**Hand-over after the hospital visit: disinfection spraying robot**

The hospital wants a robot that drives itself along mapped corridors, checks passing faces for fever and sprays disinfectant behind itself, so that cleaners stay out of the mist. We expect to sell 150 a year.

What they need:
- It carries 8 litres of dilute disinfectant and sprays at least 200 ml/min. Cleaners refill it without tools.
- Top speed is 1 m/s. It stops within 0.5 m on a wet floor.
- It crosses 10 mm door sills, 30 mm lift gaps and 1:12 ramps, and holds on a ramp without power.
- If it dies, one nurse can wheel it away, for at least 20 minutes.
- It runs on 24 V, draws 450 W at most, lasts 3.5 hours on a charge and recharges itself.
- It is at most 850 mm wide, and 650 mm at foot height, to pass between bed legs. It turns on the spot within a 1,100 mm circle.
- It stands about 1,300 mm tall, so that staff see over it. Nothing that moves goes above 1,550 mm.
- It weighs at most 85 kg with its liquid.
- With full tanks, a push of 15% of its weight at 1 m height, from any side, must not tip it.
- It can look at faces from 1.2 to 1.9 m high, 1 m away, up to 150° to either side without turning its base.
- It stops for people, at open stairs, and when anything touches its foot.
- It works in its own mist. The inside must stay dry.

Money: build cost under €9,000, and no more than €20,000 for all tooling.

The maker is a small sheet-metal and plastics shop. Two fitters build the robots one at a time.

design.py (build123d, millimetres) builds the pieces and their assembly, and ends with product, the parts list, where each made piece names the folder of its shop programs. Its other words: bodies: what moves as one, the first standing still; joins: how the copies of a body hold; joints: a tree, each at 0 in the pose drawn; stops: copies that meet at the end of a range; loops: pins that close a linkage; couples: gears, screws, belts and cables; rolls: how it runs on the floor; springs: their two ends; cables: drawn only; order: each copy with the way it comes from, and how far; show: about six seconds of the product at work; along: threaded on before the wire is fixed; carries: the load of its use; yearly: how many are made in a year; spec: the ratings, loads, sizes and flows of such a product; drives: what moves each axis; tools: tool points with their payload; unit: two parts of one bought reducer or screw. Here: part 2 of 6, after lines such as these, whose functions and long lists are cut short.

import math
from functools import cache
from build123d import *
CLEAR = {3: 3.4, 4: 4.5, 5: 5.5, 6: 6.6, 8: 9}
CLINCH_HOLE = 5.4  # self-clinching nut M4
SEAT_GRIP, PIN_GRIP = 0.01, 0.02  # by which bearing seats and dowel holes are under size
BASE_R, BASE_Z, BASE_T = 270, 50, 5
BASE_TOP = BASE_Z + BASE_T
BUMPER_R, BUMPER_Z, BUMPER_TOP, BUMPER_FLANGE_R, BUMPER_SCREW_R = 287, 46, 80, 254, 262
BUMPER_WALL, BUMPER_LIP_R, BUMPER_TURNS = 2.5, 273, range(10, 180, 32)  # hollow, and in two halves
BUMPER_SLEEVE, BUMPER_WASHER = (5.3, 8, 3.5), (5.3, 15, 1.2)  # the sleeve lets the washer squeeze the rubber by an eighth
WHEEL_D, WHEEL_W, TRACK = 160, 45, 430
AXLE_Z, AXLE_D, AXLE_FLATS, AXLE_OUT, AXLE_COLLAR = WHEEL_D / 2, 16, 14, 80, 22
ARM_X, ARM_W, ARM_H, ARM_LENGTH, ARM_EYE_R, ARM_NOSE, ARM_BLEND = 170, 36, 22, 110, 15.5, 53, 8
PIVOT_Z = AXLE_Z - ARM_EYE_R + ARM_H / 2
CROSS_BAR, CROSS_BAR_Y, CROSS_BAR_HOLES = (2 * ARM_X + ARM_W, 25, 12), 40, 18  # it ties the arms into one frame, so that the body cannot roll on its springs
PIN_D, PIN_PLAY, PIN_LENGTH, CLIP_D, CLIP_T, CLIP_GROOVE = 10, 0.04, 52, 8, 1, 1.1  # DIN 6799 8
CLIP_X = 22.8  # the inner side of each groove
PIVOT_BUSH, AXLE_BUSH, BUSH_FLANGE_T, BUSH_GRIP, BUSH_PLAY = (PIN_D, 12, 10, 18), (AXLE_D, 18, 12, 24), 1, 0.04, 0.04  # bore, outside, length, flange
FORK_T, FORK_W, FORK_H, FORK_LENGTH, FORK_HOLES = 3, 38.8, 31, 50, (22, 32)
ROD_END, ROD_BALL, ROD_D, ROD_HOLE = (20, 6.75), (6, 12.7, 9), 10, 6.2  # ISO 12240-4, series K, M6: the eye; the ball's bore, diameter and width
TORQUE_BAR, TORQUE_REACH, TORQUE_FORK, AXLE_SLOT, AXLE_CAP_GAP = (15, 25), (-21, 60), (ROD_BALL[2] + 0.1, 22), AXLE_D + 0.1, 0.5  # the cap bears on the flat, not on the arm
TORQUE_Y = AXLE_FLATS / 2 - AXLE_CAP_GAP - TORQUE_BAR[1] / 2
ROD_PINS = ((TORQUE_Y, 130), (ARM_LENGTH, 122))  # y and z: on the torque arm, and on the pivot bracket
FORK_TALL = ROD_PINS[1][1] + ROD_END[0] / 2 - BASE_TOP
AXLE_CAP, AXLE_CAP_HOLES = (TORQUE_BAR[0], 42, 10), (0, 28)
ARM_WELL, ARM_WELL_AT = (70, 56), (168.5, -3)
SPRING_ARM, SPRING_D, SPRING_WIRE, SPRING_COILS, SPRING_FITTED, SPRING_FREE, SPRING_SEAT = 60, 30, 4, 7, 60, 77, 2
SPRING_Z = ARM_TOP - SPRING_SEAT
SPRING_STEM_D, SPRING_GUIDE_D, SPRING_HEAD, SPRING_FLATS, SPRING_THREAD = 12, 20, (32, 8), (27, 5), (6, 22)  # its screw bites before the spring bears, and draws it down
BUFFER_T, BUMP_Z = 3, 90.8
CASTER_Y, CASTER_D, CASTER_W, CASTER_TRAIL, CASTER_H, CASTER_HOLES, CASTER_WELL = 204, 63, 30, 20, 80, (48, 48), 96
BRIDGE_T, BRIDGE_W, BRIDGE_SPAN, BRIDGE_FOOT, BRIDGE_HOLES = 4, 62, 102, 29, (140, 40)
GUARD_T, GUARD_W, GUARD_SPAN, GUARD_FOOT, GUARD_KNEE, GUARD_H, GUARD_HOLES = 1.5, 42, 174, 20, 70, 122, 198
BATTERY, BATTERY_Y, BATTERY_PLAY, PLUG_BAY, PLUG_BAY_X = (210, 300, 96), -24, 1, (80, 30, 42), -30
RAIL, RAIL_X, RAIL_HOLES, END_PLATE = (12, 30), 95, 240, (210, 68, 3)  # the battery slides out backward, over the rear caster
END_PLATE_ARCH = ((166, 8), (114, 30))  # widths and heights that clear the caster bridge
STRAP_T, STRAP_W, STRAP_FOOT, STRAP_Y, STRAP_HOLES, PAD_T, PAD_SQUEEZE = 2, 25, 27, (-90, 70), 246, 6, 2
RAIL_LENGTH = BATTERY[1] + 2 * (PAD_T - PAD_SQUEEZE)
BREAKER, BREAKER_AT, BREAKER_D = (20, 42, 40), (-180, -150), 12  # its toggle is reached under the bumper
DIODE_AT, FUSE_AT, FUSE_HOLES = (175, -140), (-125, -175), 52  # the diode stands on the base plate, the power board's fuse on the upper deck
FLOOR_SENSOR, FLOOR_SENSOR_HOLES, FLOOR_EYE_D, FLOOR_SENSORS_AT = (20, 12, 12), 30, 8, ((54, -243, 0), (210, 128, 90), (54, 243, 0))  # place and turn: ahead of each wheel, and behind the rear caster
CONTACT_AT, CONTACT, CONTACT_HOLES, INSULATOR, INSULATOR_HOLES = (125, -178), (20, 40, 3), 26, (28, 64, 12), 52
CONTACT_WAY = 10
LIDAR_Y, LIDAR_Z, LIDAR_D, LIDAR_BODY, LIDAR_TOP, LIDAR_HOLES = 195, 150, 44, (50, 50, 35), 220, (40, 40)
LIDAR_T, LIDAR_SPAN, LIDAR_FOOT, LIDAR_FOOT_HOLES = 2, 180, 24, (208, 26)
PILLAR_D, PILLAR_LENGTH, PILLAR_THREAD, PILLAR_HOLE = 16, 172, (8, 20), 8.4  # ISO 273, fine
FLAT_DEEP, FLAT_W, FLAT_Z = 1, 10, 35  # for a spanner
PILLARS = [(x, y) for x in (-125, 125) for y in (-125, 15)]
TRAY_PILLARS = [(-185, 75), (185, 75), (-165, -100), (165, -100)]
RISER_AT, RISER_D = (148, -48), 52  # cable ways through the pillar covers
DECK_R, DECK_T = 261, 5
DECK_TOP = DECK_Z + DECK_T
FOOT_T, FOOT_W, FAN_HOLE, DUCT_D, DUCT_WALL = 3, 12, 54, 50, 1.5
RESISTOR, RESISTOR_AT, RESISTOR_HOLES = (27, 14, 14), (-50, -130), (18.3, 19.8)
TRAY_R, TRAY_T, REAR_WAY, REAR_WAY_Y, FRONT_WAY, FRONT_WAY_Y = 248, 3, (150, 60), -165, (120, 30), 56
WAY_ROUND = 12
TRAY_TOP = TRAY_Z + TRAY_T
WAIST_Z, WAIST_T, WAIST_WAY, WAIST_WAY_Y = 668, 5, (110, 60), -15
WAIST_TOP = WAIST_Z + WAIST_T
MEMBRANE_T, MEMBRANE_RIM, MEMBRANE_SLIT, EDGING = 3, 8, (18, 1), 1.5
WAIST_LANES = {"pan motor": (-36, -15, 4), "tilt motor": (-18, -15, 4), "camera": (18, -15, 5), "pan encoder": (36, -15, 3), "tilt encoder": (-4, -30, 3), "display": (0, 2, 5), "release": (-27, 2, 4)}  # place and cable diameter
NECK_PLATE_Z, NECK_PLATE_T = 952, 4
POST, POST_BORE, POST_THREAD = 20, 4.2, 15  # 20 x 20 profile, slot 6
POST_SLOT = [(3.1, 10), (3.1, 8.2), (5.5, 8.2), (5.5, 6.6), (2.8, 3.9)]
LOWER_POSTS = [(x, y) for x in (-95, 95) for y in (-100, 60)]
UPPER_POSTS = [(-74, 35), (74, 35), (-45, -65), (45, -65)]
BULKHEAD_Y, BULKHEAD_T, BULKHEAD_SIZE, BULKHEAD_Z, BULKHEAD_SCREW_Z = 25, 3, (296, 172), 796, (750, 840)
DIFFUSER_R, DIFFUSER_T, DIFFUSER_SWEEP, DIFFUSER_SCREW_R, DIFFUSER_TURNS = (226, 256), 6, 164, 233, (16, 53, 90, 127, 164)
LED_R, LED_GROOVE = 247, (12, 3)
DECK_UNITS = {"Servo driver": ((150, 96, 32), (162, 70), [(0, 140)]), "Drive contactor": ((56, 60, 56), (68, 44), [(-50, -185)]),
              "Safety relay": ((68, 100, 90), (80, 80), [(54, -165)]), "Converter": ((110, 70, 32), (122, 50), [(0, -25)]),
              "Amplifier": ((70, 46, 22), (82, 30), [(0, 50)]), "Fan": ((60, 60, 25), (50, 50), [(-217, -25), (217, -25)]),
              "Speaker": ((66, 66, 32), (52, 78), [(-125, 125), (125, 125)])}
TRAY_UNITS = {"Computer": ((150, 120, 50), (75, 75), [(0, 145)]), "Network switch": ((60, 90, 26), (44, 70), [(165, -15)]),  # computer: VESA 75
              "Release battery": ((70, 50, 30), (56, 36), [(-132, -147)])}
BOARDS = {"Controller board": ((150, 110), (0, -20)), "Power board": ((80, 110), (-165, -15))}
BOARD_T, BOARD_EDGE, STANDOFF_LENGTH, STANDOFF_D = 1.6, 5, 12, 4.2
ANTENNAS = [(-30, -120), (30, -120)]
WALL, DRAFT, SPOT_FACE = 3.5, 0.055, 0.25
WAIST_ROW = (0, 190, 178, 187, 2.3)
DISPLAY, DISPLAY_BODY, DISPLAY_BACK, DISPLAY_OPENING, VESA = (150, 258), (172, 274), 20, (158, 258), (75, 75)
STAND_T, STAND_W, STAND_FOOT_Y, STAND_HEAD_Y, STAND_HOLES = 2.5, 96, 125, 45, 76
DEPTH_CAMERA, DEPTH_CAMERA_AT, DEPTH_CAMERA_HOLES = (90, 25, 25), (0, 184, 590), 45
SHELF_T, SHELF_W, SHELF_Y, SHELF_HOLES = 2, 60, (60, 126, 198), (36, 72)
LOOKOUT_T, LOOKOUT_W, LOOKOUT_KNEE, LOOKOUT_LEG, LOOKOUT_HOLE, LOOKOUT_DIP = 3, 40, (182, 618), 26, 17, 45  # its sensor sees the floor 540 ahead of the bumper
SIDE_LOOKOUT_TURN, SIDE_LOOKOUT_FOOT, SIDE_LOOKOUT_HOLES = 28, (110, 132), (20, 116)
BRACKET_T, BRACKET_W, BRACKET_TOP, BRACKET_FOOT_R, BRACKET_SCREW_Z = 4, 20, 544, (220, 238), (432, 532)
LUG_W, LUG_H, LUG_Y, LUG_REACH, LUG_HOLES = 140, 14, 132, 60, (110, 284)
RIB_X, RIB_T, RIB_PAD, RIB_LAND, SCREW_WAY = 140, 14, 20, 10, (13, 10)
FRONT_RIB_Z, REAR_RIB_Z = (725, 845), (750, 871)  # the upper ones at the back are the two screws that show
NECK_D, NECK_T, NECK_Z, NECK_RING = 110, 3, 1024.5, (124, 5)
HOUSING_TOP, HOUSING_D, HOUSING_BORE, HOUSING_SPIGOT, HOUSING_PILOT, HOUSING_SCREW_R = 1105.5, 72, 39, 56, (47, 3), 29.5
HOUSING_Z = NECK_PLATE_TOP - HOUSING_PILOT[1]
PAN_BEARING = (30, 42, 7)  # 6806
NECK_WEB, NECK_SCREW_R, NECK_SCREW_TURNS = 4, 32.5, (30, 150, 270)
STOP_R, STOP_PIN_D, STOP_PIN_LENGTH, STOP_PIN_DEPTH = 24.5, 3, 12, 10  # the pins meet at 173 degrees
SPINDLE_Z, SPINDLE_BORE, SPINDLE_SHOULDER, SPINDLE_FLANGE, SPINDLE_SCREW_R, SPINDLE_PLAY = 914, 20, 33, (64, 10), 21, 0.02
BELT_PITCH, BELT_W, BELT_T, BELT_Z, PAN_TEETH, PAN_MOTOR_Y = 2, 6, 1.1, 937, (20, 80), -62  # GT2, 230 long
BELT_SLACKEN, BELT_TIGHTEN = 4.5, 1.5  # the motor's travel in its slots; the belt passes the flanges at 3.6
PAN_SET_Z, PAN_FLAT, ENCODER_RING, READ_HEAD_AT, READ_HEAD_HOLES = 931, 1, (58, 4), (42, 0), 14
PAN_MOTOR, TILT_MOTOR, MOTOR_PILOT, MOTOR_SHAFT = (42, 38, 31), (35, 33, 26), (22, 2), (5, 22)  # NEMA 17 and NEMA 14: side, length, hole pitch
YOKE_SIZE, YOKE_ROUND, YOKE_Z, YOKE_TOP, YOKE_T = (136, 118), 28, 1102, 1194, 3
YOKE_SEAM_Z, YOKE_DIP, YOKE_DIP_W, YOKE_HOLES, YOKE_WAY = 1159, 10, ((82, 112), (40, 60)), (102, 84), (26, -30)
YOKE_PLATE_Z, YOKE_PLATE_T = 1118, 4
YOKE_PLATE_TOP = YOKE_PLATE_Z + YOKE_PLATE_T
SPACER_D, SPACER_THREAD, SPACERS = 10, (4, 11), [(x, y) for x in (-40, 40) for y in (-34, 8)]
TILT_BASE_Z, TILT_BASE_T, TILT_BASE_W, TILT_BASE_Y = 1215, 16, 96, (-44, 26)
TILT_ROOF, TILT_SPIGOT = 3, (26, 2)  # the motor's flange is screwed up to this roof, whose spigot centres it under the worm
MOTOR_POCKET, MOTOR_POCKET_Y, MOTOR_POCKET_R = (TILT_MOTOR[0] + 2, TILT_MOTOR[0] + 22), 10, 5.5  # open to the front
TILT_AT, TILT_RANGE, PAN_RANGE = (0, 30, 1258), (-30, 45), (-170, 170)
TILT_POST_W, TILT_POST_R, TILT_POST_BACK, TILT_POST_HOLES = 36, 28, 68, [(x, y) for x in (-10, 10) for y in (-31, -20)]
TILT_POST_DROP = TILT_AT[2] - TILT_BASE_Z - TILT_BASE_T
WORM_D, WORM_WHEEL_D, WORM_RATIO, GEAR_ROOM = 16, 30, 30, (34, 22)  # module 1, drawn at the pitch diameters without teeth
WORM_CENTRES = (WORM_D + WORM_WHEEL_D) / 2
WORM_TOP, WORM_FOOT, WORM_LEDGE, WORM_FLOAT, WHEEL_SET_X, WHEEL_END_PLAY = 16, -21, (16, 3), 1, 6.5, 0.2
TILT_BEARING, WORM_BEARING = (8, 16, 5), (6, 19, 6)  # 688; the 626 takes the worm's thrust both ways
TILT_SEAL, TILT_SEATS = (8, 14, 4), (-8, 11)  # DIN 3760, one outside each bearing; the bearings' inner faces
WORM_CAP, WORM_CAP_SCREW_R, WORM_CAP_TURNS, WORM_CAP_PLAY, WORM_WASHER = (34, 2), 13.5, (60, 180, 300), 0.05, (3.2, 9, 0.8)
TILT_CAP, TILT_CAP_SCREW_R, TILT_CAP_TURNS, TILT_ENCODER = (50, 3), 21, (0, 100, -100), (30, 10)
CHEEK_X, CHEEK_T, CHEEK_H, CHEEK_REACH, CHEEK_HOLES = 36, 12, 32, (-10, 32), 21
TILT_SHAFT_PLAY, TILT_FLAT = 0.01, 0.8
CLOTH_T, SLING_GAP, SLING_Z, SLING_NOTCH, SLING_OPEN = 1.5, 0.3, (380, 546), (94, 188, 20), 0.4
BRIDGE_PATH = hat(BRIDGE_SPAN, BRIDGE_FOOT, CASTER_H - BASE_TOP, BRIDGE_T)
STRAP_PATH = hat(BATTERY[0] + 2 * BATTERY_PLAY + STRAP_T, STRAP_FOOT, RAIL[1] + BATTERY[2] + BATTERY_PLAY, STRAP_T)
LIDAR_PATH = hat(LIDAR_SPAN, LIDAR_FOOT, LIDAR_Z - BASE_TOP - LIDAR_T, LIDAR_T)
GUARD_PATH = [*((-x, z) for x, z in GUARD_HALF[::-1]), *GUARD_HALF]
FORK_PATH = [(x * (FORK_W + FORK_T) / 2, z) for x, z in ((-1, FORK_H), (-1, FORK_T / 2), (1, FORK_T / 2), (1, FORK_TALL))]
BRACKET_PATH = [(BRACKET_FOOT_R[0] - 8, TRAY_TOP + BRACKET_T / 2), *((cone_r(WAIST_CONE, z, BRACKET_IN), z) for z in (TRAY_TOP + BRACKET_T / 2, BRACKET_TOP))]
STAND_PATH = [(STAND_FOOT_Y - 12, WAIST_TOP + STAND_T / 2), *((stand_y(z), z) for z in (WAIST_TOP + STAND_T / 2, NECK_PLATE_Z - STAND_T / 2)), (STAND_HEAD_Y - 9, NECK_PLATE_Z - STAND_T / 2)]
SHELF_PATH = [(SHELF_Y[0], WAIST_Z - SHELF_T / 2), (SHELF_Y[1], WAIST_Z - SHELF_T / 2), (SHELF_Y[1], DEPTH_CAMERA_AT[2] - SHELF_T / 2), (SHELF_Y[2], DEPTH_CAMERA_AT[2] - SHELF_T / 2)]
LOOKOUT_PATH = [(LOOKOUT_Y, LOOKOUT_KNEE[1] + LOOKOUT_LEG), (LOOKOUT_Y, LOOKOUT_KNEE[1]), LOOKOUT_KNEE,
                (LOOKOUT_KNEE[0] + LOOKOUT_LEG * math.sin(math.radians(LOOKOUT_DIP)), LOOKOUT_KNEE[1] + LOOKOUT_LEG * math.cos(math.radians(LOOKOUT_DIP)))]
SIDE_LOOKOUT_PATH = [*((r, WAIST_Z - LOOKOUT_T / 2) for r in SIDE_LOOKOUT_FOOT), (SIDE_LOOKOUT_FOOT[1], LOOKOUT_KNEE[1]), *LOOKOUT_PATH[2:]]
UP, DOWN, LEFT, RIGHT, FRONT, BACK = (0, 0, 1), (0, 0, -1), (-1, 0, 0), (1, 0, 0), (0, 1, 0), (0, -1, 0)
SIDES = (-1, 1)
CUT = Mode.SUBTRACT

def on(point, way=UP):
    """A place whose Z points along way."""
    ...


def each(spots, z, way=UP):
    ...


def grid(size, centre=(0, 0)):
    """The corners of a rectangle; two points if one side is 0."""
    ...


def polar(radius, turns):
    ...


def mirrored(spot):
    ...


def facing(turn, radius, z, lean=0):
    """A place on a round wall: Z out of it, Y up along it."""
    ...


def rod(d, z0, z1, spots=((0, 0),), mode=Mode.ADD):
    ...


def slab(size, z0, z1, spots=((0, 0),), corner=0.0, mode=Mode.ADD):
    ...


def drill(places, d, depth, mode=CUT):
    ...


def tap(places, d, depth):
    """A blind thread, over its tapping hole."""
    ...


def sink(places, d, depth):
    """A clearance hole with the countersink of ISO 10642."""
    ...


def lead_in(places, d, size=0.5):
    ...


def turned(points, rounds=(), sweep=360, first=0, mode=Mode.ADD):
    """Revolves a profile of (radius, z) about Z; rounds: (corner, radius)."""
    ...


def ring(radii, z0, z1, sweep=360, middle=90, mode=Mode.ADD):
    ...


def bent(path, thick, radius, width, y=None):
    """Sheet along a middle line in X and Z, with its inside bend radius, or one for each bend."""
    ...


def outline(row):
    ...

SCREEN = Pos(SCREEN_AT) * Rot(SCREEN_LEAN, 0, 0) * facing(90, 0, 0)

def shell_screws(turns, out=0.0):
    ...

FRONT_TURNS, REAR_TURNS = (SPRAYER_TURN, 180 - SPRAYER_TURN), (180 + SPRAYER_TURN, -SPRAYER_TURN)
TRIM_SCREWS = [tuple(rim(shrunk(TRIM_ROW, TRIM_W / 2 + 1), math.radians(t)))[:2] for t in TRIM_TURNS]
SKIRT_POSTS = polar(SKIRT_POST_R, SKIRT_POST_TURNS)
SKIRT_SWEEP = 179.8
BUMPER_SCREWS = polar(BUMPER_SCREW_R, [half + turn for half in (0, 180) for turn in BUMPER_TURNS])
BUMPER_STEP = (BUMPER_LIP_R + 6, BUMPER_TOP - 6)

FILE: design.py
BUMPER_INSIDE = [(BUMPER_LIP_R, BUMPER_TOP), (BUMPER_LIP_R, BUMPER_TOP - BUMPER_WALL), (BUMPER_STEP[0] - BUMPER_WALL, BUMPER_TOP - BUMPER_WALL), (BUMPER_STEP[0] - BUMPER_WALL, BUMPER_STEP[1] - BUMPER_WALL),
                 (BUMPER_R - BUMPER_WALL, BUMPER_STEP[1] - BUMPER_WALL), (BUMPER_R - BUMPER_WALL, BASE_Z)]


def bumper_hollow(mode):
    turned([(0, BUMPER_TOP), *BUMPER_INSIDE, (0, BASE_Z)], [(5, 6 - BUMPER_WALL), (6, 8)], 180, mode=mode)


@cache
def make_bumper():
    """The front half; it slides on level."""
    with BuildPart() as part:
        turned([(BUMPER_FLANGE_R, BUMPER_Z), (BUMPER_R, BUMPER_Z), (BUMPER_R, BUMPER_STEP[1]), BUMPER_STEP, (BUMPER_STEP[0], BUMPER_TOP), (BUMPER_FLANGE_R, BUMPER_TOP)], [(1, 12), (2, 6), (4, 3)], SKIRT_SWEEP, 90 - SKIRT_SWEEP / 2)
        bumper_hollow(CUT)
        rod(BUMPER_SLEEVE[1] + 0.2, BUMPER_Z, BASE_Z, polar(BUMPER_SCREW_R, BUMPER_TURNS), CUT)
    return part.part


@cache
def make_lidar_collar():
    with BuildPart() as part:
        ring((LIDAR_D / 2 + 0.3, LIDAR_D / 2 + 7), 0, 3)
    return part.part


# ================================================================ chassis

CASTERS = [(0, side * CASTER_Y) for side in (1, -1)]
FORKS, SPRING_POSTS, CONTACTS = mirrored((ARM_X, ARM_LENGTH)), mirrored((ARM_X, ARM_LENGTH - SPRING_ARM)), mirrored(CONTACT_AT)
BRIDGE_SCREWS, CASTER_SCREWS = ([p for c in CASTERS for p in grid(holes, c)] for holes in (BRIDGE_HOLES, CASTER_HOLES))
FORK_SCREWS = [p for c in FORKS for p in grid(FORK_HOLES, c)]
STRAP_SCREWS = [p for y in STRAP_Y for p in grid((STRAP_HOLES, 0), (0, y))]
RAIL_SCREWS, GUARD_SCREWS = grid((2 * RAIL_X, RAIL_HOLES), (0, BATTERY_Y)), grid((TRACK, GUARD_HOLES))
CROSS_BAR_SCREWS = [p for c in mirrored((ARM_X, 0)) for p in grid((CROSS_BAR_HOLES, 0), c)]
BASE_EYES = [Pos(side * x, y, BASE_TOP) * Rot(180, 0, -turn) for x, y, turn in FLOOR_SENSORS_AT for side in SIDES]
FLOOR_EYES, FLOOR_SENSOR_SCREWS = ([tuple((eye * Pos(x, y, 0)).position)[:2] for eye in BASE_EYES for x, y in grid((apart, 0))] for apart in (0, FLOOR_SENSOR_HOLES))
LIDAR_FOOT_SCREWS, DIODE_SCREWS, FUSE_SCREWS = grid(LIDAR_FOOT_HOLES, (0, LIDAR_Y)), grid((0, FUSE_HOLES), DIODE_AT), grid((0, FUSE_HOLES), FUSE_AT)
INSULATOR_SCREWS = [p for c in CONTACTS for p in grid((0, INSULATOR_HOLES), c)]


@cache
def make_base_plate():
    with BuildPart() as part:
        rod(2 * BASE_R, 0, BASE_T)
        slab((WHEEL_W + 9, WHEEL_D + 8), 0, BASE_T, mirrored((TRACK / 2, 0)), 8, CUT)
        slab(ARM_WELL, 0, BASE_T, mirrored(ARM_WELL_AT), 5, CUT)
        rod(FLOOR_EYE_D, 0, BASE_T, FLOOR_EYES, CUT)
        rod(BREAKER_D + 0.3, 0, BASE_T, [BREAKER_AT], CUT)
        rod(CASTER_WELL, 0, BASE_T, CASTERS, CUT)
        rod(CONTACT_WAY, 0, BASE_T, CONTACTS, CUT)
        rod(PILLAR_HOLE, 0, BASE_T, PILLARS, CUT)
        rod(CLEAR[6], 0, BASE_T, SPRING_POSTS, CUT)
        rod(5, 0, BASE_T, BRIDGE_SCREWS + FORK_SCREWS + STRAP_SCREWS + LIDAR_FOOT_SCREWS + BUMPER_SCREWS, CUT)
        rod(4, 0, BASE_T, DIODE_SCREWS + GUARD_SCREWS, CUT)
        rod(3, 0, BASE_T, FLOOR_SENSOR_SCREWS, CUT)
        rod(CLEAR[5], 0, BASE_T, RAIL_SCREWS, CUT)
        rod(CLEAR[4], 0, BASE_T, INSULATOR_SCREWS, CUT)
        sink(each(SKIRT_POSTS, 0, DOWN), 4, BASE_T)
    return part.part


@cache
def make_battery_rail():
    with BuildPart() as part:
        slab((RAIL[0], RAIL_LENGTH), 0, RAIL[1])
        tap(each(grid((0, RAIL_HOLES)), 0, DOWN), 5, 13)
        tap([on((0, side * RAIL_LENGTH / 2, RAIL[1] / 2), (0, side, 0)) for side in SIDES], 6, 15)
    return part.part


@cache
def make_battery_end_plate():
    """Origin between its screws; Y is up."""
    with BuildPart() as part:
        slab(END_PLATE, 0, END_PLATE[2], [(0, (END_PLATE[1] - RAIL[1]) / 2 + 1)], 4)
        for wide, high in END_PLATE_ARCH:
            slab((wide, 2 * high), 0, END_PLATE[2], [(0, 1 - RAIL[1] / 2)], 4, CUT)
        rod(CLEAR[6], 0, END_PLATE[2], mirrored((RAIL_X, 0)), CUT)
    return part.part


@cache
def make_mudguard():
    with BuildPart() as part:
        bent(GUARD_PATH, GUARD_T, 2 * GUARD_T, GUARD_W)
        rod(CLEAR[4], 0, GUARD_T, grid((GUARD_HOLES, 0)), CUT)
    return part.part


@cache
def make_caster_bridge():
    with BuildPart() as part:
        bent(BRIDGE_PATH, BRIDGE_T, BRIDGE_T, BRIDGE_W)
        rod(CLEAR[5], 0, BRIDGE_T, grid(BRIDGE_HOLES), CUT)
        rod(5, 0, CASTER_H, grid(CASTER_HOLES), CUT)
    return part.part


@cache
def make_pivot_bracket():
    """Its tall leg, on the inner side, takes the tie rod."""
    half = [(FORK_LENGTH / 2, 0), (FORK_LENGTH / 2, PIVOT_Z - BASE_TOP), (ROD_END[0] / 2, FORK_TALL)]
    with BuildPart() as part:
        bent(FORK_PATH, FORK_T, FORK_T, FORK_LENGTH)
        with BuildSketch(Plane.YZ) as side:
            Polygon(*half, *((-y, z) for y, z in half[::-1]), align=None)
            fillet(side.vertices().group_by(Axis.Y)[-1], 10)
        extrude(amount=FORK_W, both=True, mode=Mode.INTERSECT)
        fillet(part.edges().filter_by(Axis.X).filter_by_position(Axis.Z, FORK_H - 0.1, FORK_H + 0.1), 10)
        drill([on((FORK_W, 0, ROD_PINS[1][1] - BASE_TOP), RIGHT)], ROD_HOLE, FORK_W)
        rod(CLEAR[5], 0, FORK_T, grid(FORK_HOLES), CUT)
        drill([on((FORK_W, 0, PIVOT_Z - BASE_TOP), RIGHT)], PIN_D, 2 * FORK_W)
        lead_in([on((side * (FORK_W / 2 + FORK_T), 0, PIVOT_Z - BASE_TOP), (side, 0, 0)) for side in SIDES], PIN_D, 0.3)
    return part.part


@cache
def make_pivot_pin():
    r, end, clip = (PIN_D - PIN_PLAY) / 2, PIN_LENGTH / 2, CLIP_X
    half = [(0, end), (r - 0.5, end), (r, end - 0.5), (r, clip + CLIP_GROOVE), (CLIP_D / 2, clip + CLIP_GROOVE), (CLIP_D / 2, clip), (r, clip)]
    with BuildPart() as part:
        turned([*half, *((x, -z) for x, z in half[::-1])])
    return part.part


@cache
def make_swing_arm():
    """Origin on the pivot; the axle lies toward -Y."""
    top, axle = ARM_H / 2, (-ARM_LENGTH, AXLE_Z - PIVOT_Z)
    with BuildPart() as part:
        with BuildSketch(Plane.YZ) as flank:
            with Locations(((ARM_NOSE - ARM_LENGTH) / 2, 0)):
                Rectangle(ARM_NOSE + ARM_LENGTH, ARM_H)
            with Locations(axle):
                Circle(ARM_EYE_R)
            fillet(flank.vertices().sort_by_distance((axle[0] + ARM_EYE_R, top, 0))[0], ARM_BLEND)
        extrude(amount=ARM_W / 2, both=True)
        rod(8, -top, top, grid((CROSS_BAR_HOLES, 0), (0, CROSS_BAR_Y)), CUT)
        rod(SPRING_STEM_D + 3, -top, top, [(0, -SPRING_ARM)], CUT)
        rod(SPRING_D + 1, top - SPRING_SEAT, top, [(0, -SPRING_ARM)], CUT)
        for centre, bush in (((0, 0), PIVOT_BUSH), (axle, AXLE_BUSH)):
            drill([on((ARM_W / 2, *centre), RIGHT)], bush[1], ARM_W)
            lead_in([on((side * ARM_W / 2, *centre), (side, 0, 0)) for side in SIDES], bush[1])
    return part.part


@cache
def make_torque_arm():
    """Origin on the axle, whose flats its cap clamps; the tie rod's ball stands in its fork."""
    face, top = AXLE_FLATS / 2 - AXLE_CAP_GAP, TORQUE_REACH[1]
    with BuildPart() as part:
        slab(TORQUE_BAR, *TORQUE_REACH, [(0, TORQUE_Y)])
        Box(TORQUE_BAR[0], AXLE_FLATS, AXLE_SLOT, mode=CUT)
        slab((TORQUE_FORK[0], TORQUE_BAR[1]), top - TORQUE_FORK[1], top, [(0, TORQUE_Y)], mode=CUT)
        drill([on((TORQUE_BAR[0] / 2, TORQUE_Y, ROD_PINS[0][1] - AXLE_Z), RIGHT)], ROD_HOLE, TORQUE_BAR[0])
        tap([on((x, face, z), FRONT) for x, z in grid(AXLE_CAP_HOLES)], 6, 17)
    return part.part


@cache
def make_cross_bar():
    with BuildPart() as part:
        slab(CROSS_BAR, 0, CROSS_BAR[2])
        rod(CLEAR[8], 0, CROSS_BAR[2], CROSS_BAR_SCREWS, CUT)
    return part.part


@cache
def make_axle_cap():
    with BuildPart() as part:
        slab(AXLE_CAP, 0, AXLE_CAP[2], corner=3)
        rod(CLEAR[6], 0, AXLE_CAP[2], grid(AXLE_CAP_HOLES), CUT)
    return part.part


@cache
def make_spring_post():
    stem, guide, head = SPRING_STEM_D / 2, SPRING_GUIDE_D / 2, SPRING_HEAD[0] / 2
    shoulder, seat = BUMP_Z + BUFFER_T - BASE_TOP, SPRING_Z + SPRING_FITTED - BASE_TOP
    top = seat + SPRING_HEAD[1]
    with BuildPart() as part:
        turned([(0, 0), (stem - 0.5, 0), (stem, 0.5), (stem, shoulder), (guide - 0.5, shoulder), (guide, shoulder + 0.5), (guide, seat), (head, seat), (head, top), (0, top)])
        slab((4, 2 * head), top - SPRING_FLATS[1], top, mirrored((SPRING_FLATS[0] / 2 + 2, 0)), mode=CUT)
        tap([on((0, 0, 0), DOWN)], *SPRING_THREAD)
    return part.part


@cache
def make_suspension_spring():
    with BuildPart() as part:
        ring((SPRING_D / 2 - SPRING_WIRE, SPRING_D / 2), 0, SPRING_FITTED)
    return part.part


@cache
def make_rubber_stop():
    with BuildPart() as part:
        ring((SPRING_STEM_D / 2, SPRING_GUIDE_D / 2), 0, BUFFER_T)
    return part.part


@cache
def make_battery_strap():
    with BuildPart() as part:
        bent(STRAP_PATH, STRAP_T, STRAP_T, STRAP_W)
        rod(CLEAR[5], 0, STRAP_T, grid((STRAP_HOLES, 0)), CUT)
    return part.part


@cache
def make_battery_pad():
    with BuildPart() as part:
        slab((BATTERY[0] - 30, STRAP_W), 0, PAD_T, corner=2)
    return part.part


@cache
def make_contact_insulator():
    with BuildPart() as part:
        slab(INSULATOR, 0, INSULATOR[2], corner=4)
        rod(4, 0, INSULATOR[2], grid((0, INSULATOR_HOLES)), CUT)
        rod(3, 0, INSULATOR[2], grid((0, CONTACT_HOLES)), CUT)
        rod(CONTACT_WAY, 0, INSULATOR[2], mode=CUT)
    return part.part


@cache
def make_charging_contact():
    with BuildPart() as part:
        slab(CONTACT, 0, CONTACT[2], corner=4)
        sink(each(grid((0, CONTACT_HOLES)), 0, DOWN), 3, CONTACT[2])
    return part.part


@cache
def make_lidar_bracket():
    with BuildPart() as part:
        bent(LIDAR_PATH, LIDAR_T, LIDAR_T, LIDAR_BODY[1] + 4)
        rod(CLEAR[5], 0, LIDAR_T, grid(LIDAR_FOOT_HOLES), CUT)
        rod(CLEAR[3], 0, LIDAR_Z, grid(LIDAR_HOLES), CUT)
    return part.part


# ================================================================ frame

def unit_holes(units):
    return [p for _, pattern, spots in units.values() for spot in spots for p in grid(pattern, spot)]


def board_holes(name, centre=(0, 0)):
    wide, deep = (v - 2 * BOARD_EDGE for v in BOARDS[name][0])
    return grid((wide, deep), centre) + grid((0, deep), centre) * (wide > 100)


FAN, FAN_HOLES, FANS = DECK_UNITS["Fan"]
FOOTED_UNITS = {name: row for name, row in DECK_UNITS.items() if name != "Fan"}
STANDOFFS = [p for name, (_, centre) in BOARDS.items() for p in board_holes(name, centre)]
BRACKET_SCREWS = [p for r in BRACKET_FOOT_R for p in polar(r, FRONT_TURNS + REAR_TURNS)]
DIFFUSER_SCREWS = polar(DIFFUSER_SCREW_R, DIFFUSER_TURNS)
STAND_FOOT_SCREWS, STAND_HEAD_SCREWS, SHELF_SCREWS = grid((STAND_HOLES, 0), (0, STAND_FOOT_Y)), grid((STAND_HOLES, 0), (0, STAND_HEAD_Y)), grid((SHELF_HOLES[0], 0), (0, SHELF_HOLES[1]))
HOUSING_SCREWS, PAN_MOTOR_SCREWS = polar(HOUSING_SCREW_R, (45, 135, 225, 315)), grid((PAN_MOTOR[2],) * 2, (0, PAN_MOTOR_Y))
READ_HEAD_SCREWS = grid((0, READ_HEAD_HOLES), READ_HEAD_AT)
RESISTOR_LUGS = grid(RESISTOR_HOLES)[::3]
RESISTOR_SCREWS = [(RESISTOR_AT[0] + x, RESISTOR_AT[1] + y) for x, y in RESISTOR_LUGS]
SIDE_LOOKOUTS, SIDE_LOOKOUT_TAPS = [Rot(0, 0, -side * SIDE_LOOKOUT_TURN) for side in SIDES], grid((SIDE_LOOKOUT_HOLES[0], 0), (0, SIDE_LOOKOUT_HOLES[1]))
SIDE_LOOKOUT_SCREWS = [tuple((turn * Pos(x, y, 0)).position)[:2] for turn in SIDE_LOOKOUTS for x, y in SIDE_LOOKOUT_TAPS]
BULKHEAD_SCREWS = [(x, z) for x, _ in UPPER_POSTS[:2] for z in BULKHEAD_SCREW_Z]


def pillar(d, length, thread, deep):
    r = d / 2
    with BuildPart() as part:
        turned([(0, 0), (r - 0.5, 0), (r, 0.5), (r, length - 0.5), (r - 0.5, length), (0, length)])
        slab((4, d), FLAT_Z - FLAT_W / 2, FLAT_Z + FLAT_W / 2, mirrored((r - FLAT_DEEP + 2, 0)), mode=CUT)
        tap([on((0, 0, 0), DOWN), on((0, 0, length))], thread, deep)
    return part.part


@cache
def make_pillar():
    return pillar(PILLAR_D, PILLAR_LENGTH, *PILLAR_THREAD)


def post(length):
    slot = [*POST_SLOT, *((-x, y) for x, y in POST_SLOT[::-1])]
    with BuildPart() as part:
        with BuildSketch():
            Rectangle(POST, POST)
            Circle(POST_BORE / 2, mode=CUT)
            with PolarLocations(0, 4):
                Polygon(*slot[::-1], align=None, mode=CUT)
        extrude(amount=length)
        drill([on((0, 0, 0), DOWN), on((0, 0, length))], 5, POST_THREAD)
    return part.part


@cache
def make_lower_post():
    return post(WAIST_Z - DECK_TOP)


@cache
def make_upper_post():
    return post(NECK_PLATE_Z - WAIST_TOP)


@cache
def make_upper_deck():
    """Fans and speakers breathe through it into the lidar slot."""
    with BuildPart() as part:
        rod(2 * DECK_R, 0, DECK_T)
        rod(PILLAR_HOLE, 0, DECK_T, PILLARS + TRAY_PILLARS, CUT)
        rod(CLEAR[5], 0, DECK_T, LOWER_POSTS, CUT)
        rod(4, 0, DECK_T, unit_holes(DECK_UNITS) + FUSE_SCREWS, CUT)
        rod(FAN_HOLE, 0, DECK_T, FANS, CUT)
        rod(RISER_D, 0, DECK_T, mirrored(RISER_AT), CUT)
        rod(3, 0, DECK_T, DIFFUSER_SCREWS + RESISTOR_SCREWS, CUT)
        rod(6, 0, DECK_T, polar(LED_R, [DIFFUSER_TURNS[0] + 6]), CUT)
        with BuildSketch():
            with Locations(*DECK_UNITS["Speaker"][2]):
                with GridLocations(12, 0, 4, 1):
                    SlotOverall(36, 6, rotation=90)
        extrude(amount=DECK_T, mode=CUT)
    return part.part


@cache
def make_electronics_tray():
    with BuildPart() as part:
        rod(2 * TRAY_R, 0, TRAY_T)
        slab((POST + 3, POST + 3), 0, TRAY_T, LOWER_POSTS, 2, CUT)
        slab(REAR_WAY, 0, TRAY_T, [(0, REAR_WAY_Y)], WAY_ROUND, CUT)
        slab(FRONT_WAY, 0, TRAY_T, [(0, FRONT_WAY_Y)], WAY_ROUND, CUT)
        rod(PILLAR_HOLE, 0, TRAY_T, TRAY_PILLARS, CUT)
        rod(DUCT_D + 1, 0, TRAY_T, FANS, CUT)
        rod(CLEAR[4], 0, TRAY_T, unit_holes(TRAY_UNITS) + BRACKET_SCREWS, CUT)
        rod(STANDOFF_D, 0, TRAY_T, STANDOFFS, CUT)
    return part.part


DUCT_Z = DECK_TOP + FAN[2]


@cache
def make_fan_duct():
    """It leads filtered air above the tray. The air sinks past the drives and leaves round the deck's rim, and its pressure keeps the mist out."""
    mouth, bore, top = FAN_HOLE / 2, DUCT_D / 2 - DUCT_WALL, TRAY_TOP - 0.5 - DUCT_Z
    with BuildPart() as part:
        slab(FAN, 0, FOOT_T, corner=3)
        rod(FAN_HOLE, 0, FOOT_T, mode=CUT)
        turned([(mouth, FOOT_T), (mouth + DUCT_WALL, FOOT_T), (DUCT_D / 2, 25), (DUCT_D / 2, top - 0.5), (DUCT_D / 2 - 0.5, top), (bore, top), (bore, 25)])
        rod(CLEAR[4], 0, FOOT_T, grid(FAN_HOLES), CUT)
    return part.part


@cache
def make_shell_bracket():
    """Stands on the tray; the body shells and the sling anchors screw into its leg."""
    with BuildPart() as part:
        bent(BRACKET_PATH, BRACKET_T, BRACKET_T, BRACKET_W)
        rod(4, TRAY_TOP, TRAY_TOP + BRACKET_T, [(r, 0) for r in BRACKET_FOOT_R], CUT)
        drill(shell_screws([0]), 4, WALL + 2 * BRACKET_T)
    return part.part


@cache
def make_waist_deck():
    with BuildPart() as part:
        extrude(outline(WAIST_ROW), WAIST_T, dir=UP)
        slab(WAIST_WAY, 0, WAIST_T, [(0, WAIST_WAY_Y)], 15, CUT)
        rod(CLEAR[5], 0, WAIST_T, LOWER_POSTS + UPPER_POSTS + grid(LUG_HOLES) + STAND_FOOT_SCREWS + SHELF_SCREWS, CUT)
        rod(CLEAR[5], 0, WAIST_T, SIDE_LOOKOUT_SCREWS, CUT)
        rod(4, 0, WAIST_T, TRIM_SCREWS, CUT)
        rod(6, 0, WAIST_T, ANTENNAS, CUT)
    return part.part


@cache
def make_cable_membrane():
    """It holds the cables clear of the waist deck's edge; their plugs push through its slits."""
    with BuildPart() as part:
        slab([v + 2 * MEMBRANE_RIM for v in WAIST_WAY], 0, MEMBRANE_T, [(0, WAIST_WAY_Y)], 15)
        for x, y, d in WAIST_LANES.values():
            rod(d, 0, MEMBRANE_T, [(x, y)], CUT)
            slab(MEMBRANE_SLIT[::-1], 0, MEMBRANE_T, [(x, y)], mode=CUT)
    return part.part


@cache
def make_neck_plate():
    """The motor's slots tension the belt."""
    with BuildPart() as part:
        with BuildSketch() as plan:
            Polygon((-60, -87), (60, -87), (84, 10), (84, 55), (-84, 55), (-84, 10), align=None)
            fillet(plan.vertices(), 8)
            for spots, wide in ((PAN_MOTOR_SCREWS, CLEAR[3]), ([(0, PAN_MOTOR_Y)], MOTOR_PILOT[0] + 0.4)):
                with Locations(*((x, y + (BELT_SLACKEN - BELT_TIGHTEN) / 2) for x, y in spots)):
                    SlotCenterToCenter(BELT_SLACKEN + BELT_TIGHTEN, wide, rotation=90, mode=CUT)
        extrude(amount=NECK_PLATE_T)
        rod(HOUSING_PILOT[0] + 0.3, 0, NECK_PLATE_T, mode=CUT)
        rod(CLEAR[5], 0, NECK_PLATE_T, UPPER_POSTS, CUT)
        rod(CLEAR[4], 0, NECK_PLATE_T, HOUSING_SCREWS, CUT)
        rod(4, 0, NECK_PLATE_T, STAND_HEAD_SCREWS, CUT)
        rod(3, 0, NECK_PLATE_T, READ_HEAD_SCREWS, CUT)
    return part.part


BULKHEAD = Pos(0, BULKHEAD_Y, BULKHEAD_Z) * Rot(90, 0, 0)

@cache
def make_bulkhead():
    """The cross plate that both torso shells screw to; its legs stand on the waist deck and set their height."""
    at = lambda z: mirrored((RIB_X, z - BULKHEAD_Z))
    with BuildPart() as part:
        slab(BULKHEAD_SIZE, 0, BULKHEAD_T, corner=5)
        slab((POST, BULKHEAD_Z - WAIST_TOP), 0, BULKHEAD_T, [(x, (WAIST_TOP - BULKHEAD_Z) / 2) for x, _ in UPPER_POSTS[:2]], 3)
        slab((104, 120), 0, BULKHEAD_T, corner=15, mode=CUT)
        rod(CLEAR[5], 0, BULKHEAD_T, [(x, z - BULKHEAD_Z) for x, z in BULKHEAD_SCREWS], CUT)
        rod(CLEAR[4], 0, BULKHEAD_T, at(FRONT_RIB_Z[0]) + at(FRONT_RIB_Z[1]) + at(REAR_RIB_Z[0]), CUT)
        rod(CLINCH_HOLE, 0, BULKHEAD_T, at(REAR_RIB_Z[1]), CUT)
    return part.part


ACROSS = Rot(0, 0, 90)  # turns a bent piece's X to the robot's Y
VESA_SCREWS = [SCREEN * on((x, y, -DISPLAY_BACK - STAND_T), DOWN) for x, y in grid(VESA)]
LOOKOUT = facing(90, *LOOKOUT_KNEE, -LOOKOUT_DIP) * Pos(0, LOOKOUT_HOLE, -LOOKOUT_T / 2)
LOOKOUT_SCREWS = [on((side * FLOOR_SENSOR_HOLES / 2, SHELF_Y[1] - SHELF_T / 2, LOOKOUT_KNEE[1] + LOOKOUT_HOLE), BACK) for side in SIDES]


@cache
def make_display_stand():
    with BuildPart() as part:
        bent(STAND_PATH, STAND_T, STAND_T, STAND_W)
        rod(CLINCH_HOLE, WAIST_TOP, WAIST_TOP + STAND_T, [(y, x) for x, y in STAND_FOOT_SCREWS], CUT)
        rod(CLEAR[5], NECK_PLATE_Z - STAND_T, NECK_PLATE_Z, [(y, x) for x, y in STAND_HEAD_SCREWS], CUT)
        drill([ACROSS.inverse() * place for place in VESA_SCREWS], CLEAR[4], STAND_T)  # VESA 75
        drill([ACROSS.inverse() * SCREEN * on((0, -90, -DISPLAY_BACK - STAND_T), DOWN)], 30, STAND_T)
    return part.part


@cache
def make_depth_camera_shelf():
    with BuildPart() as part:
        bent(SHELF_PATH, SHELF_T, SHELF_T, SHELF_W)
        rod(CLINCH_HOLE, WAIST_Z - SHELF_T, WAIST_Z, [(y, x) for x, y in SHELF_SCREWS], CUT)
        rod(CLEAR[3], DEPTH_CAMERA_AT[2] - SHELF_T, DEPTH_CAMERA_AT[2], grid((0, DEPTH_CAMERA_HOLES), (DEPTH_CAMERA_AT[1], 0)), CUT)
        drill([ACROSS.inverse() * place for place in LOOKOUT_SCREWS], CLEAR[3], SHELF_T)
    return part.part


def lookout_arm(path):
    """It aims a floor sensor down through the window, over the depth camera."""
    face = ACROSS.inverse() * LOOKOUT * Pos(0, 0, LOOKOUT_T)
    with BuildPart() as part:
        bent(path, LOOKOUT_T, LOOKOUT_T, LOOKOUT_W)
        drill([face], FLOOR_EYE_D, LOOKOUT_T)
        drill([face * Pos(side * FLOOR_SENSOR_HOLES / 2, 0, 0) for side in SIDES], 3, LOOKOUT_T)
    return part.part


@cache
def make_lookout_bracket():
    with BuildPart() as part:
        add(lookout_arm(LOOKOUT_PATH))
        drill([ACROSS.inverse() * place for place in LOOKOUT_SCREWS], 3, SHELF_T + LOOKOUT_T)
    return part.part


@cache
def make_side_lookout_bracket():
    """It hangs under the waist deck."""
    with BuildPart() as part:
        add(lookout_arm(SIDE_LOOKOUT_PATH))
        rod(4, WAIST_Z - LOOKOUT_T, WAIST_Z, [(y, x) for x, y in SIDE_LOOKOUT_TAPS], CUT)
    return part.part


@cache
def make_light_diffuser():
    with BuildPart() as part:
        ring(DIFFUSER_R, 0, DIFFUSER_T, DIFFUSER_SWEEP)
        with BuildSketch(Plane.XY.offset(DIFFUSER_T)):
            SlotArc(Edge.make_circle(LED_R, start_angle=DIFFUSER_TURNS[0] - 3, end_angle=DIFFUSER_TURNS[-1] + 3), LED_GROOVE[0])
        extrude(amount=-LED_GROOVE[1], mode=CUT)
        rod(CLEAR[4], 0, DIFFUSER_T, DIFFUSER_SCREWS, CUT)
    return part.part


def board(name):
    with BuildPart() as part:
        slab(BOARDS[name][0], 0, BOARD_T)
        rod(3.2, 0, BOARD_T, board_holes(name), CUT)
    return part.part


@cache
def make_controller_board():
    return board("Controller board")


@cache
def make_power_board():
    return board("Power board")


# ================================================================ neck and head

NECK_SCREWS, SPINDLE_SCREWS = polar(NECK_SCREW_R, NECK_SCREW_TURNS), polar(SPINDLE_SCREW_R, (45, 135, 225, 315))
SPINDLE_FLANGE_Z = YOKE_PLATE_Z - SPINDLE_FLANGE[1]


@cache
def make_pan_housing():
    """Both bearing seats and the fixed stop pin"""
    top, seat, bore, pilot, spigot, r = HOUSING_TOP - HOUSING_Z, (PAN_BEARING[1] - SEAT_GRIP) / 2, HOUSING_BORE / 2, HOUSING_PILOT[0] / 2, HOUSING_SPIGOT / 2, HOUSING_D / 2
    foot, deep, shoulder = HOUSING_PILOT[1], PAN_BEARING[2], top - NECK_WEB
    with BuildPart() as part:
        turned([(seat + 0.5, 0), (pilot - 0.5, 0), (pilot, 0.5), (pilot, foot), (r - 0.5, foot), (r, foot + 0.5), (r, shoulder - 0.5), (r - 0.5, shoulder), (spigot, shoulder), (spigot, top - 0.5), (spigot - 0.5, top),
                (seat + 0.5, top), (seat, top - 0.5), (seat, top - deep), (bore, top - deep), (bore, deep), (seat, deep), (seat, 0.5)])
        tap(each(HOUSING_SCREWS, foot, DOWN), 4, 10)
        tap(each(NECK_SCREWS, shoulder), 3, 8)
        drill([on((0, STOP_R, top))], STOP_PIN_D - PIN_GRIP, STOP_PIN_DEPTH)
        drill([on((0, STOP_R, top))], STOP_PIN_D - 0.2, STOP_PIN_DEPTH + 1)
    return part.part


@cache
def make_pan_spindle():
    """Hollow for the head's cables; two flats take the pulley's set screws"""
    r, bore, shoulder, flange = (PAN_BEARING[0] - SPINDLE_PLAY) / 2, SPINDLE_BORE / 2, SPINDLE_SHOULDER / 2, SPINDLE_FLANGE[0] / 2
    seat, under, top = (z - SPINDLE_Z for z in (HOUSING_TOP, SPINDLE_FLANGE_Z, YOKE_PLATE_Z))
    with BuildPart() as part:
        turned([(bore + 1, 0), (r - 1, 0), (r, 1), (r, seat), (shoulder, seat), (shoulder, under), (flange, under), (flange, top), (bore + 1, top), (bore, top - 1), (bore, 1)])
        slab((4, 20), PAN_SET_Z - SPINDLE_Z - 3, PAN_SET_Z - SPINDLE_Z + 3, mirrored((PAN_BEARING[0] / 2 - PAN_FLAT + 2, 0)), mode=CUT)
        rod(4, under, top, SPINDLE_SCREWS, CUT)
        rod(STOP_PIN_D - PIN_GRIP, under, top, [(0, -STOP_R)], CUT)
    return part.part


@cache
def make_neck_sleeve():
    """Its web hangs on the pan housing's shoulder."""
    high = HOUSING_TOP - NECK_Z
    with BuildPart() as part:
        rod(NECK_D, 0, high)
        rod(NECK_D - 2 * NECK_T, 0, high - NECK_WEB, mode=CUT)
        rod(HOUSING_SPIGOT + 0.6, 0, high, mode=CUT)
        sink(each(NECK_SCREWS, high), 3, NECK_WEB)
    return part.part


@cache
def make_neck_ring():
    with BuildPart() as part:
        ring((NECK_D / 2 + 0.15, NECK_RING[0] / 2), 0, NECK_RING[1])
    return part.part


def yoke_cover(way):
    """The yoke's box below (-1) or above (1) its seam, which dips on all four sides."""
    high, seam = YOKE_TOP - YOKE_Z, YOKE_SEAM_Z - YOKE_Z + way * 0.3
    with BuildPart() as above:
        slab((200, 200), seam, high + 10)
        for plane, (low, wide) in zip((Plane.XZ, Plane.YZ), YOKE_DIP_W):
            with BuildSketch(plane):
                Polygon((-low / 2, seam - YOKE_DIP), (low / 2, seam - YOKE_DIP), (wide / 2, seam), (-wide / 2, seam), align=None)
            extrude(amount=100, both=True)
    with BuildPart() as part:
        slab(YOKE_SIZE, 0, high, corner=YOKE_ROUND)
        chamfer(part.edges().filter_by(Plane.XY), 1.5)
        slab([v - 2 * YOKE_T for v in YOKE_SIZE], YOKE_T, high - YOKE_T, corner=YOKE_ROUND - YOKE_T, mode=CUT)
        add(above.part, mode=Mode.INTERSECT if way > 0 else CUT)
    return part.part


@cache
def make_yoke_tub():
    seat = YOKE_PLATE_Z - YOKE_Z
    with BuildPart() as part:
        add(yoke_cover(-1))
        rod(NECK_D + 2, 0, YOKE_T, mode=CUT)
        rod(12, YOKE_T, seat, grid(YOKE_HOLES))
        rod(CLEAR[3], 0, seat, grid(YOKE_HOLES), CUT)
    return part.part


@cache
def make_yoke_lid():
    seat, top = YOKE_PLATE_TOP - YOKE_Z, YOKE_TOP - YOKE_Z
    with BuildPart() as part:
        add(yoke_cover(1))
        rod(10, seat, top - YOKE_T, grid(YOKE_HOLES))
        drill(each(grid(YOKE_HOLES), seat, DOWN), 4, 9)
        rod(SPACER_D + 0.8, top - YOKE_T, top, SPACERS, CUT)
        rod(YOKE_WAY[0], top - YOKE_T, top, [(0, YOKE_WAY[1])], CUT)
    return part.part


@cache
def make_yoke_plate():
    with BuildPart() as part:
        slab([v - 2 * YOKE_T - 2 for v in YOKE_SIZE], 0, YOKE_PLATE_T, corner=YOKE_ROUND - YOKE_T - 1)
        rod(SPINDLE_BORE + 2, 0, YOKE_PLATE_T, mode=CUT)
        rod(CLEAR[4], 0, YOKE_PLATE_T, SPINDLE_SCREWS + SPACERS, CUT)
        rod(CLEAR[3], 0, YOKE_PLATE_T, grid(YOKE_HOLES), CUT)
    return part.part


@cache
def make_head_spacer():
    return pillar(SPACER_D, TILT_BASE_Z - YOKE_PLATE_TOP, *SPACER_THREAD)


WORM_Y = TILT_AT[1] - WORM_CENTRES
TILT_MOTOR_SCREWS = grid((TILT_MOTOR[2],) * 2, (0, WORM_Y))


@cache
def make_tilt_base():
    with BuildPart() as part:
        slab((TILT_BASE_W, TILT_BASE_Y[1] - TILT_BASE_Y[0]), 0, TILT_BASE_T, [(0, sum(TILT_BASE_Y) / 2)], 10)
        slab(MOTOR_POCKET, 0, TILT_BASE_T - TILT_ROOF, [(0, WORM_Y + MOTOR_POCKET_Y)], MOTOR_POCKET_R, CUT)
        rod(TILT_SPIGOT[0] - 0.04, TILT_BASE_T, TILT_BASE_T + TILT_SPIGOT[1], [(0, WORM_Y)])
        rod(MOTOR_PILOT[0], 0, TILT_BASE_T + TILT_SPIGOT[1], [(0, WORM_Y)], CUT)  # NEMA 14
        sink(each(TILT_MOTOR_SCREWS, TILT_BASE_T), 3, TILT_ROOF)
        rod(CLEAR[4], 0, TILT_BASE_T, SPACERS + TILT_POST_HOLES, CUT)
        drill(each(SPACERS, TILT_BASE_T), 8, 4.5)
    return part.part


TILT = Pos(TILT_AT) * Plane(origin=(0, 0, 0), x_dir=FRONT, z_dir=RIGHT).location  # X forward, Y up, Z along the tilt axis
TILT_CAP_SCREWS, TILT_ENCODER_SCREWS = polar(TILT_CAP_SCREW_R, TILT_CAP_TURNS), polar(TILT_CAP_SCREW_R, (90, 270))
WORM_CAP_PLACE = Plane(origin=(-WORM_CENTRES, TILT_POST_R, 0), x_dir=RIGHT, z_dir=FRONT).location  # on the post's top
WORM_CAP_SCREWS = polar(WORM_CAP_SCREW_R, WORM_CAP_TURNS)


@cache
def make_tilt_post():
    """The worm gear's housing, filled with grease."""
    half, foot = TILT_POST_W / 2, -TILT_POST_DROP
    under = lambda spots: [on((y - TILT_AT[1], foot, x), (0, -1, 0)) for x, y in spots]
    with BuildPart() as part:
        with BuildSketch(Plane.XY.offset(-half)) as side:
            Polygon((-TILT_POST_BACK, foot), (TILT_POST_R, foot), (TILT_POST_R, TILT_POST_R), (-TILT_POST_BACK, TILT_POST_R), align=None)
            fillet(side.vertices().group_by(Axis.X)[-1], TILT_POST_R - 1)
            fillet(side.vertices().group_by(Axis.X)[0].sort_by(Axis.Y)[-1], 18)
        extrude(amount=TILT_POST_W)
        rod(GEAR_ROOM[0], TILT_SEATS[0], half, mode=CUT)
        rod(TILT_BEARING[1] - SEAT_GRIP, TILT_SEATS[0] - TILT_BEARING[2], half, mode=CUT)
        rod(TILT_SEAL[1], -half, half, mode=CUT)
        lead_in([on((0, 0, half))], GEAR_ROOM[0])
        lead_in([on((0, 0, TILT_SEATS[0]))], TILT_BEARING[1] - SEAT_GRIP)
        lead_in([on((0, 0, -half), DOWN)], TILT_SEAL[1])
        drill(under([(0, WORM_Y)]), GEAR_ROOM[1], WORM_TOP - WORM_LEDGE[1] - foot)
        drill(under([(0, WORM_Y)]), TILT_SPIGOT[0], TILT_SPIGOT[1] + 0.5)
        lead_in(under([(0, WORM_Y)]), TILT_SPIGOT[0])
        drill([WORM_CAP_PLACE], WORM_LEDGE[0], TILT_POST_R - WORM_TOP + WORM_LEDGE[1])
        drill([WORM_CAP_PLACE], WORM_BEARING[1] - SEAT_GRIP, TILT_POST_R - WORM_TOP)
        lead_in([WORM_CAP_PLACE], WORM_BEARING[1] - SEAT_GRIP)
        tap([WORM_CAP_PLACE * Pos(x, y, 0) for x, y in WORM_CAP_SCREWS], 3, 7)
        tap(each(TILT_CAP_SCREWS, half), 3, 6.5)
        tap(each(TILT_ENCODER_SCREWS, -half, DOWN), 3, 6.5)
        tap(under(TILT_POST_HOLES), 4, 11)
    return part.part


@cache
def make_bearing_cap():
    """Origin on the post's face."""
    pilot, flange, seat, inside = (GEAR_ROOM[0] - 0.03) / 2, TILT_CAP[0] / 2, (TILT_BEARING[1] - SEAT_GRIP) / 2, TILT_SEATS[1] - TILT_POST_W / 2
    bore, top = TILT_SEAL[1] / 2, TILT_CAP[1]
    with BuildPart() as part:
        turned([(seat + 0.3, inside), (pilot - 0.5, inside), (pilot, inside + 0.5), (pilot, 0), (flange, 0), (flange, top), (bore + 0.5, top), (bore, top - 0.5),
                (bore, inside + TILT_BEARING[2]), (seat, inside + TILT_BEARING[2]), (seat, inside + 0.3)])
        rod(CLEAR[3], 0, TILT_CAP[1], TILT_CAP_SCREWS, CUT)
    return part.part


@cache
def make_worm_cap():
    """Origin on the post's top; its spigot holds the bearing's outer ring down."""
    spigot, flange, bore, foot = (WORM_BEARING[1] - 0.1) / 2, WORM_CAP[0] / 2, WORM_LEDGE[0] / 2, WORM_TOP + WORM_BEARING[2] + WORM_CAP_PLAY - TILT_POST_R
    with BuildPart() as part:
        turned([(bore, foot), (spigot - 0.3, foot), (spigot, foot + 0.3), (spigot, 0), (flange, 0), (flange, WORM_CAP[1]), (0, WORM_CAP[1]), (0, -1), (bore, -1)])
        rod(CLEAR[3], 0, WORM_CAP[1], WORM_CAP_SCREWS, CUT)
    return part.part


@cache
def make_tilt_shaft():
    """Flats toward -X take the set screws of the worm wheel and the cheeks"""
    r, end = (TILT_BEARING[0] - TILT_SHAFT_PLAY) / 2, CHEEK_X + CHEEK_T / 2
    with BuildPart() as part:
        turned([(0, -end), (r - 0.5, -end), (r, 0.5 - end), (r, end - 0.5), (r - 0.5, end), (0, end)])
        for z in (-CHEEK_X, WHEEL_SET_X, CHEEK_X):
            slab((2, 10), z - 3, z + 3, [(TILT_FLAT - TILT_BEARING[0] / 2 - 1, 0)], mode=CUT)
    return part.part


@cache
def make_cheek():
    """One arm of the camera's cradle."""
    with BuildPart() as part:
        slab((CHEEK_REACH[1] - CHEEK_REACH[0], CHEEK_H), -CHEEK_T / 2, CHEEK_T / 2, [(sum(CHEEK_REACH) / 2, 0)], 1.5)
        rod(TILT_BEARING[0], -CHEEK_T / 2, CHEEK_T / 2, mode=CUT)
        lead_in([on((0, 0, side * CHEEK_T / 2), (0, 0, side)) for side in SIDES], TILT_BEARING[0])
        drill([on((CHEEK_REACH[0], side * CHEEK_HOLES / 2, 0), LEFT) for side in SIDES], CLEAR[4], 50)
        drill([on((CHEEK_REACH[0], 0, 0), LEFT)], 4, -CHEEK_REACH[0])
    return part.part


# ================================================================ sling and wand clamps

def sling_notch():
    low, wide, deep = SLING_NOTCH
    top = SLING_Z[1]
    with BuildPart() as notch:
        with BuildSketch(Plane.XZ) as cut_out:
            Polygon((-low / 2, top - deep), (low / 2, top - deep), (wide / 2 + 8, top + 4), (-wide / 2 - 8, top + 4), align=None)
            fillet(cut_out.vertices().group_by(Axis.Y)[0], 40)
        extrude(amount=-300)
    return notch.part
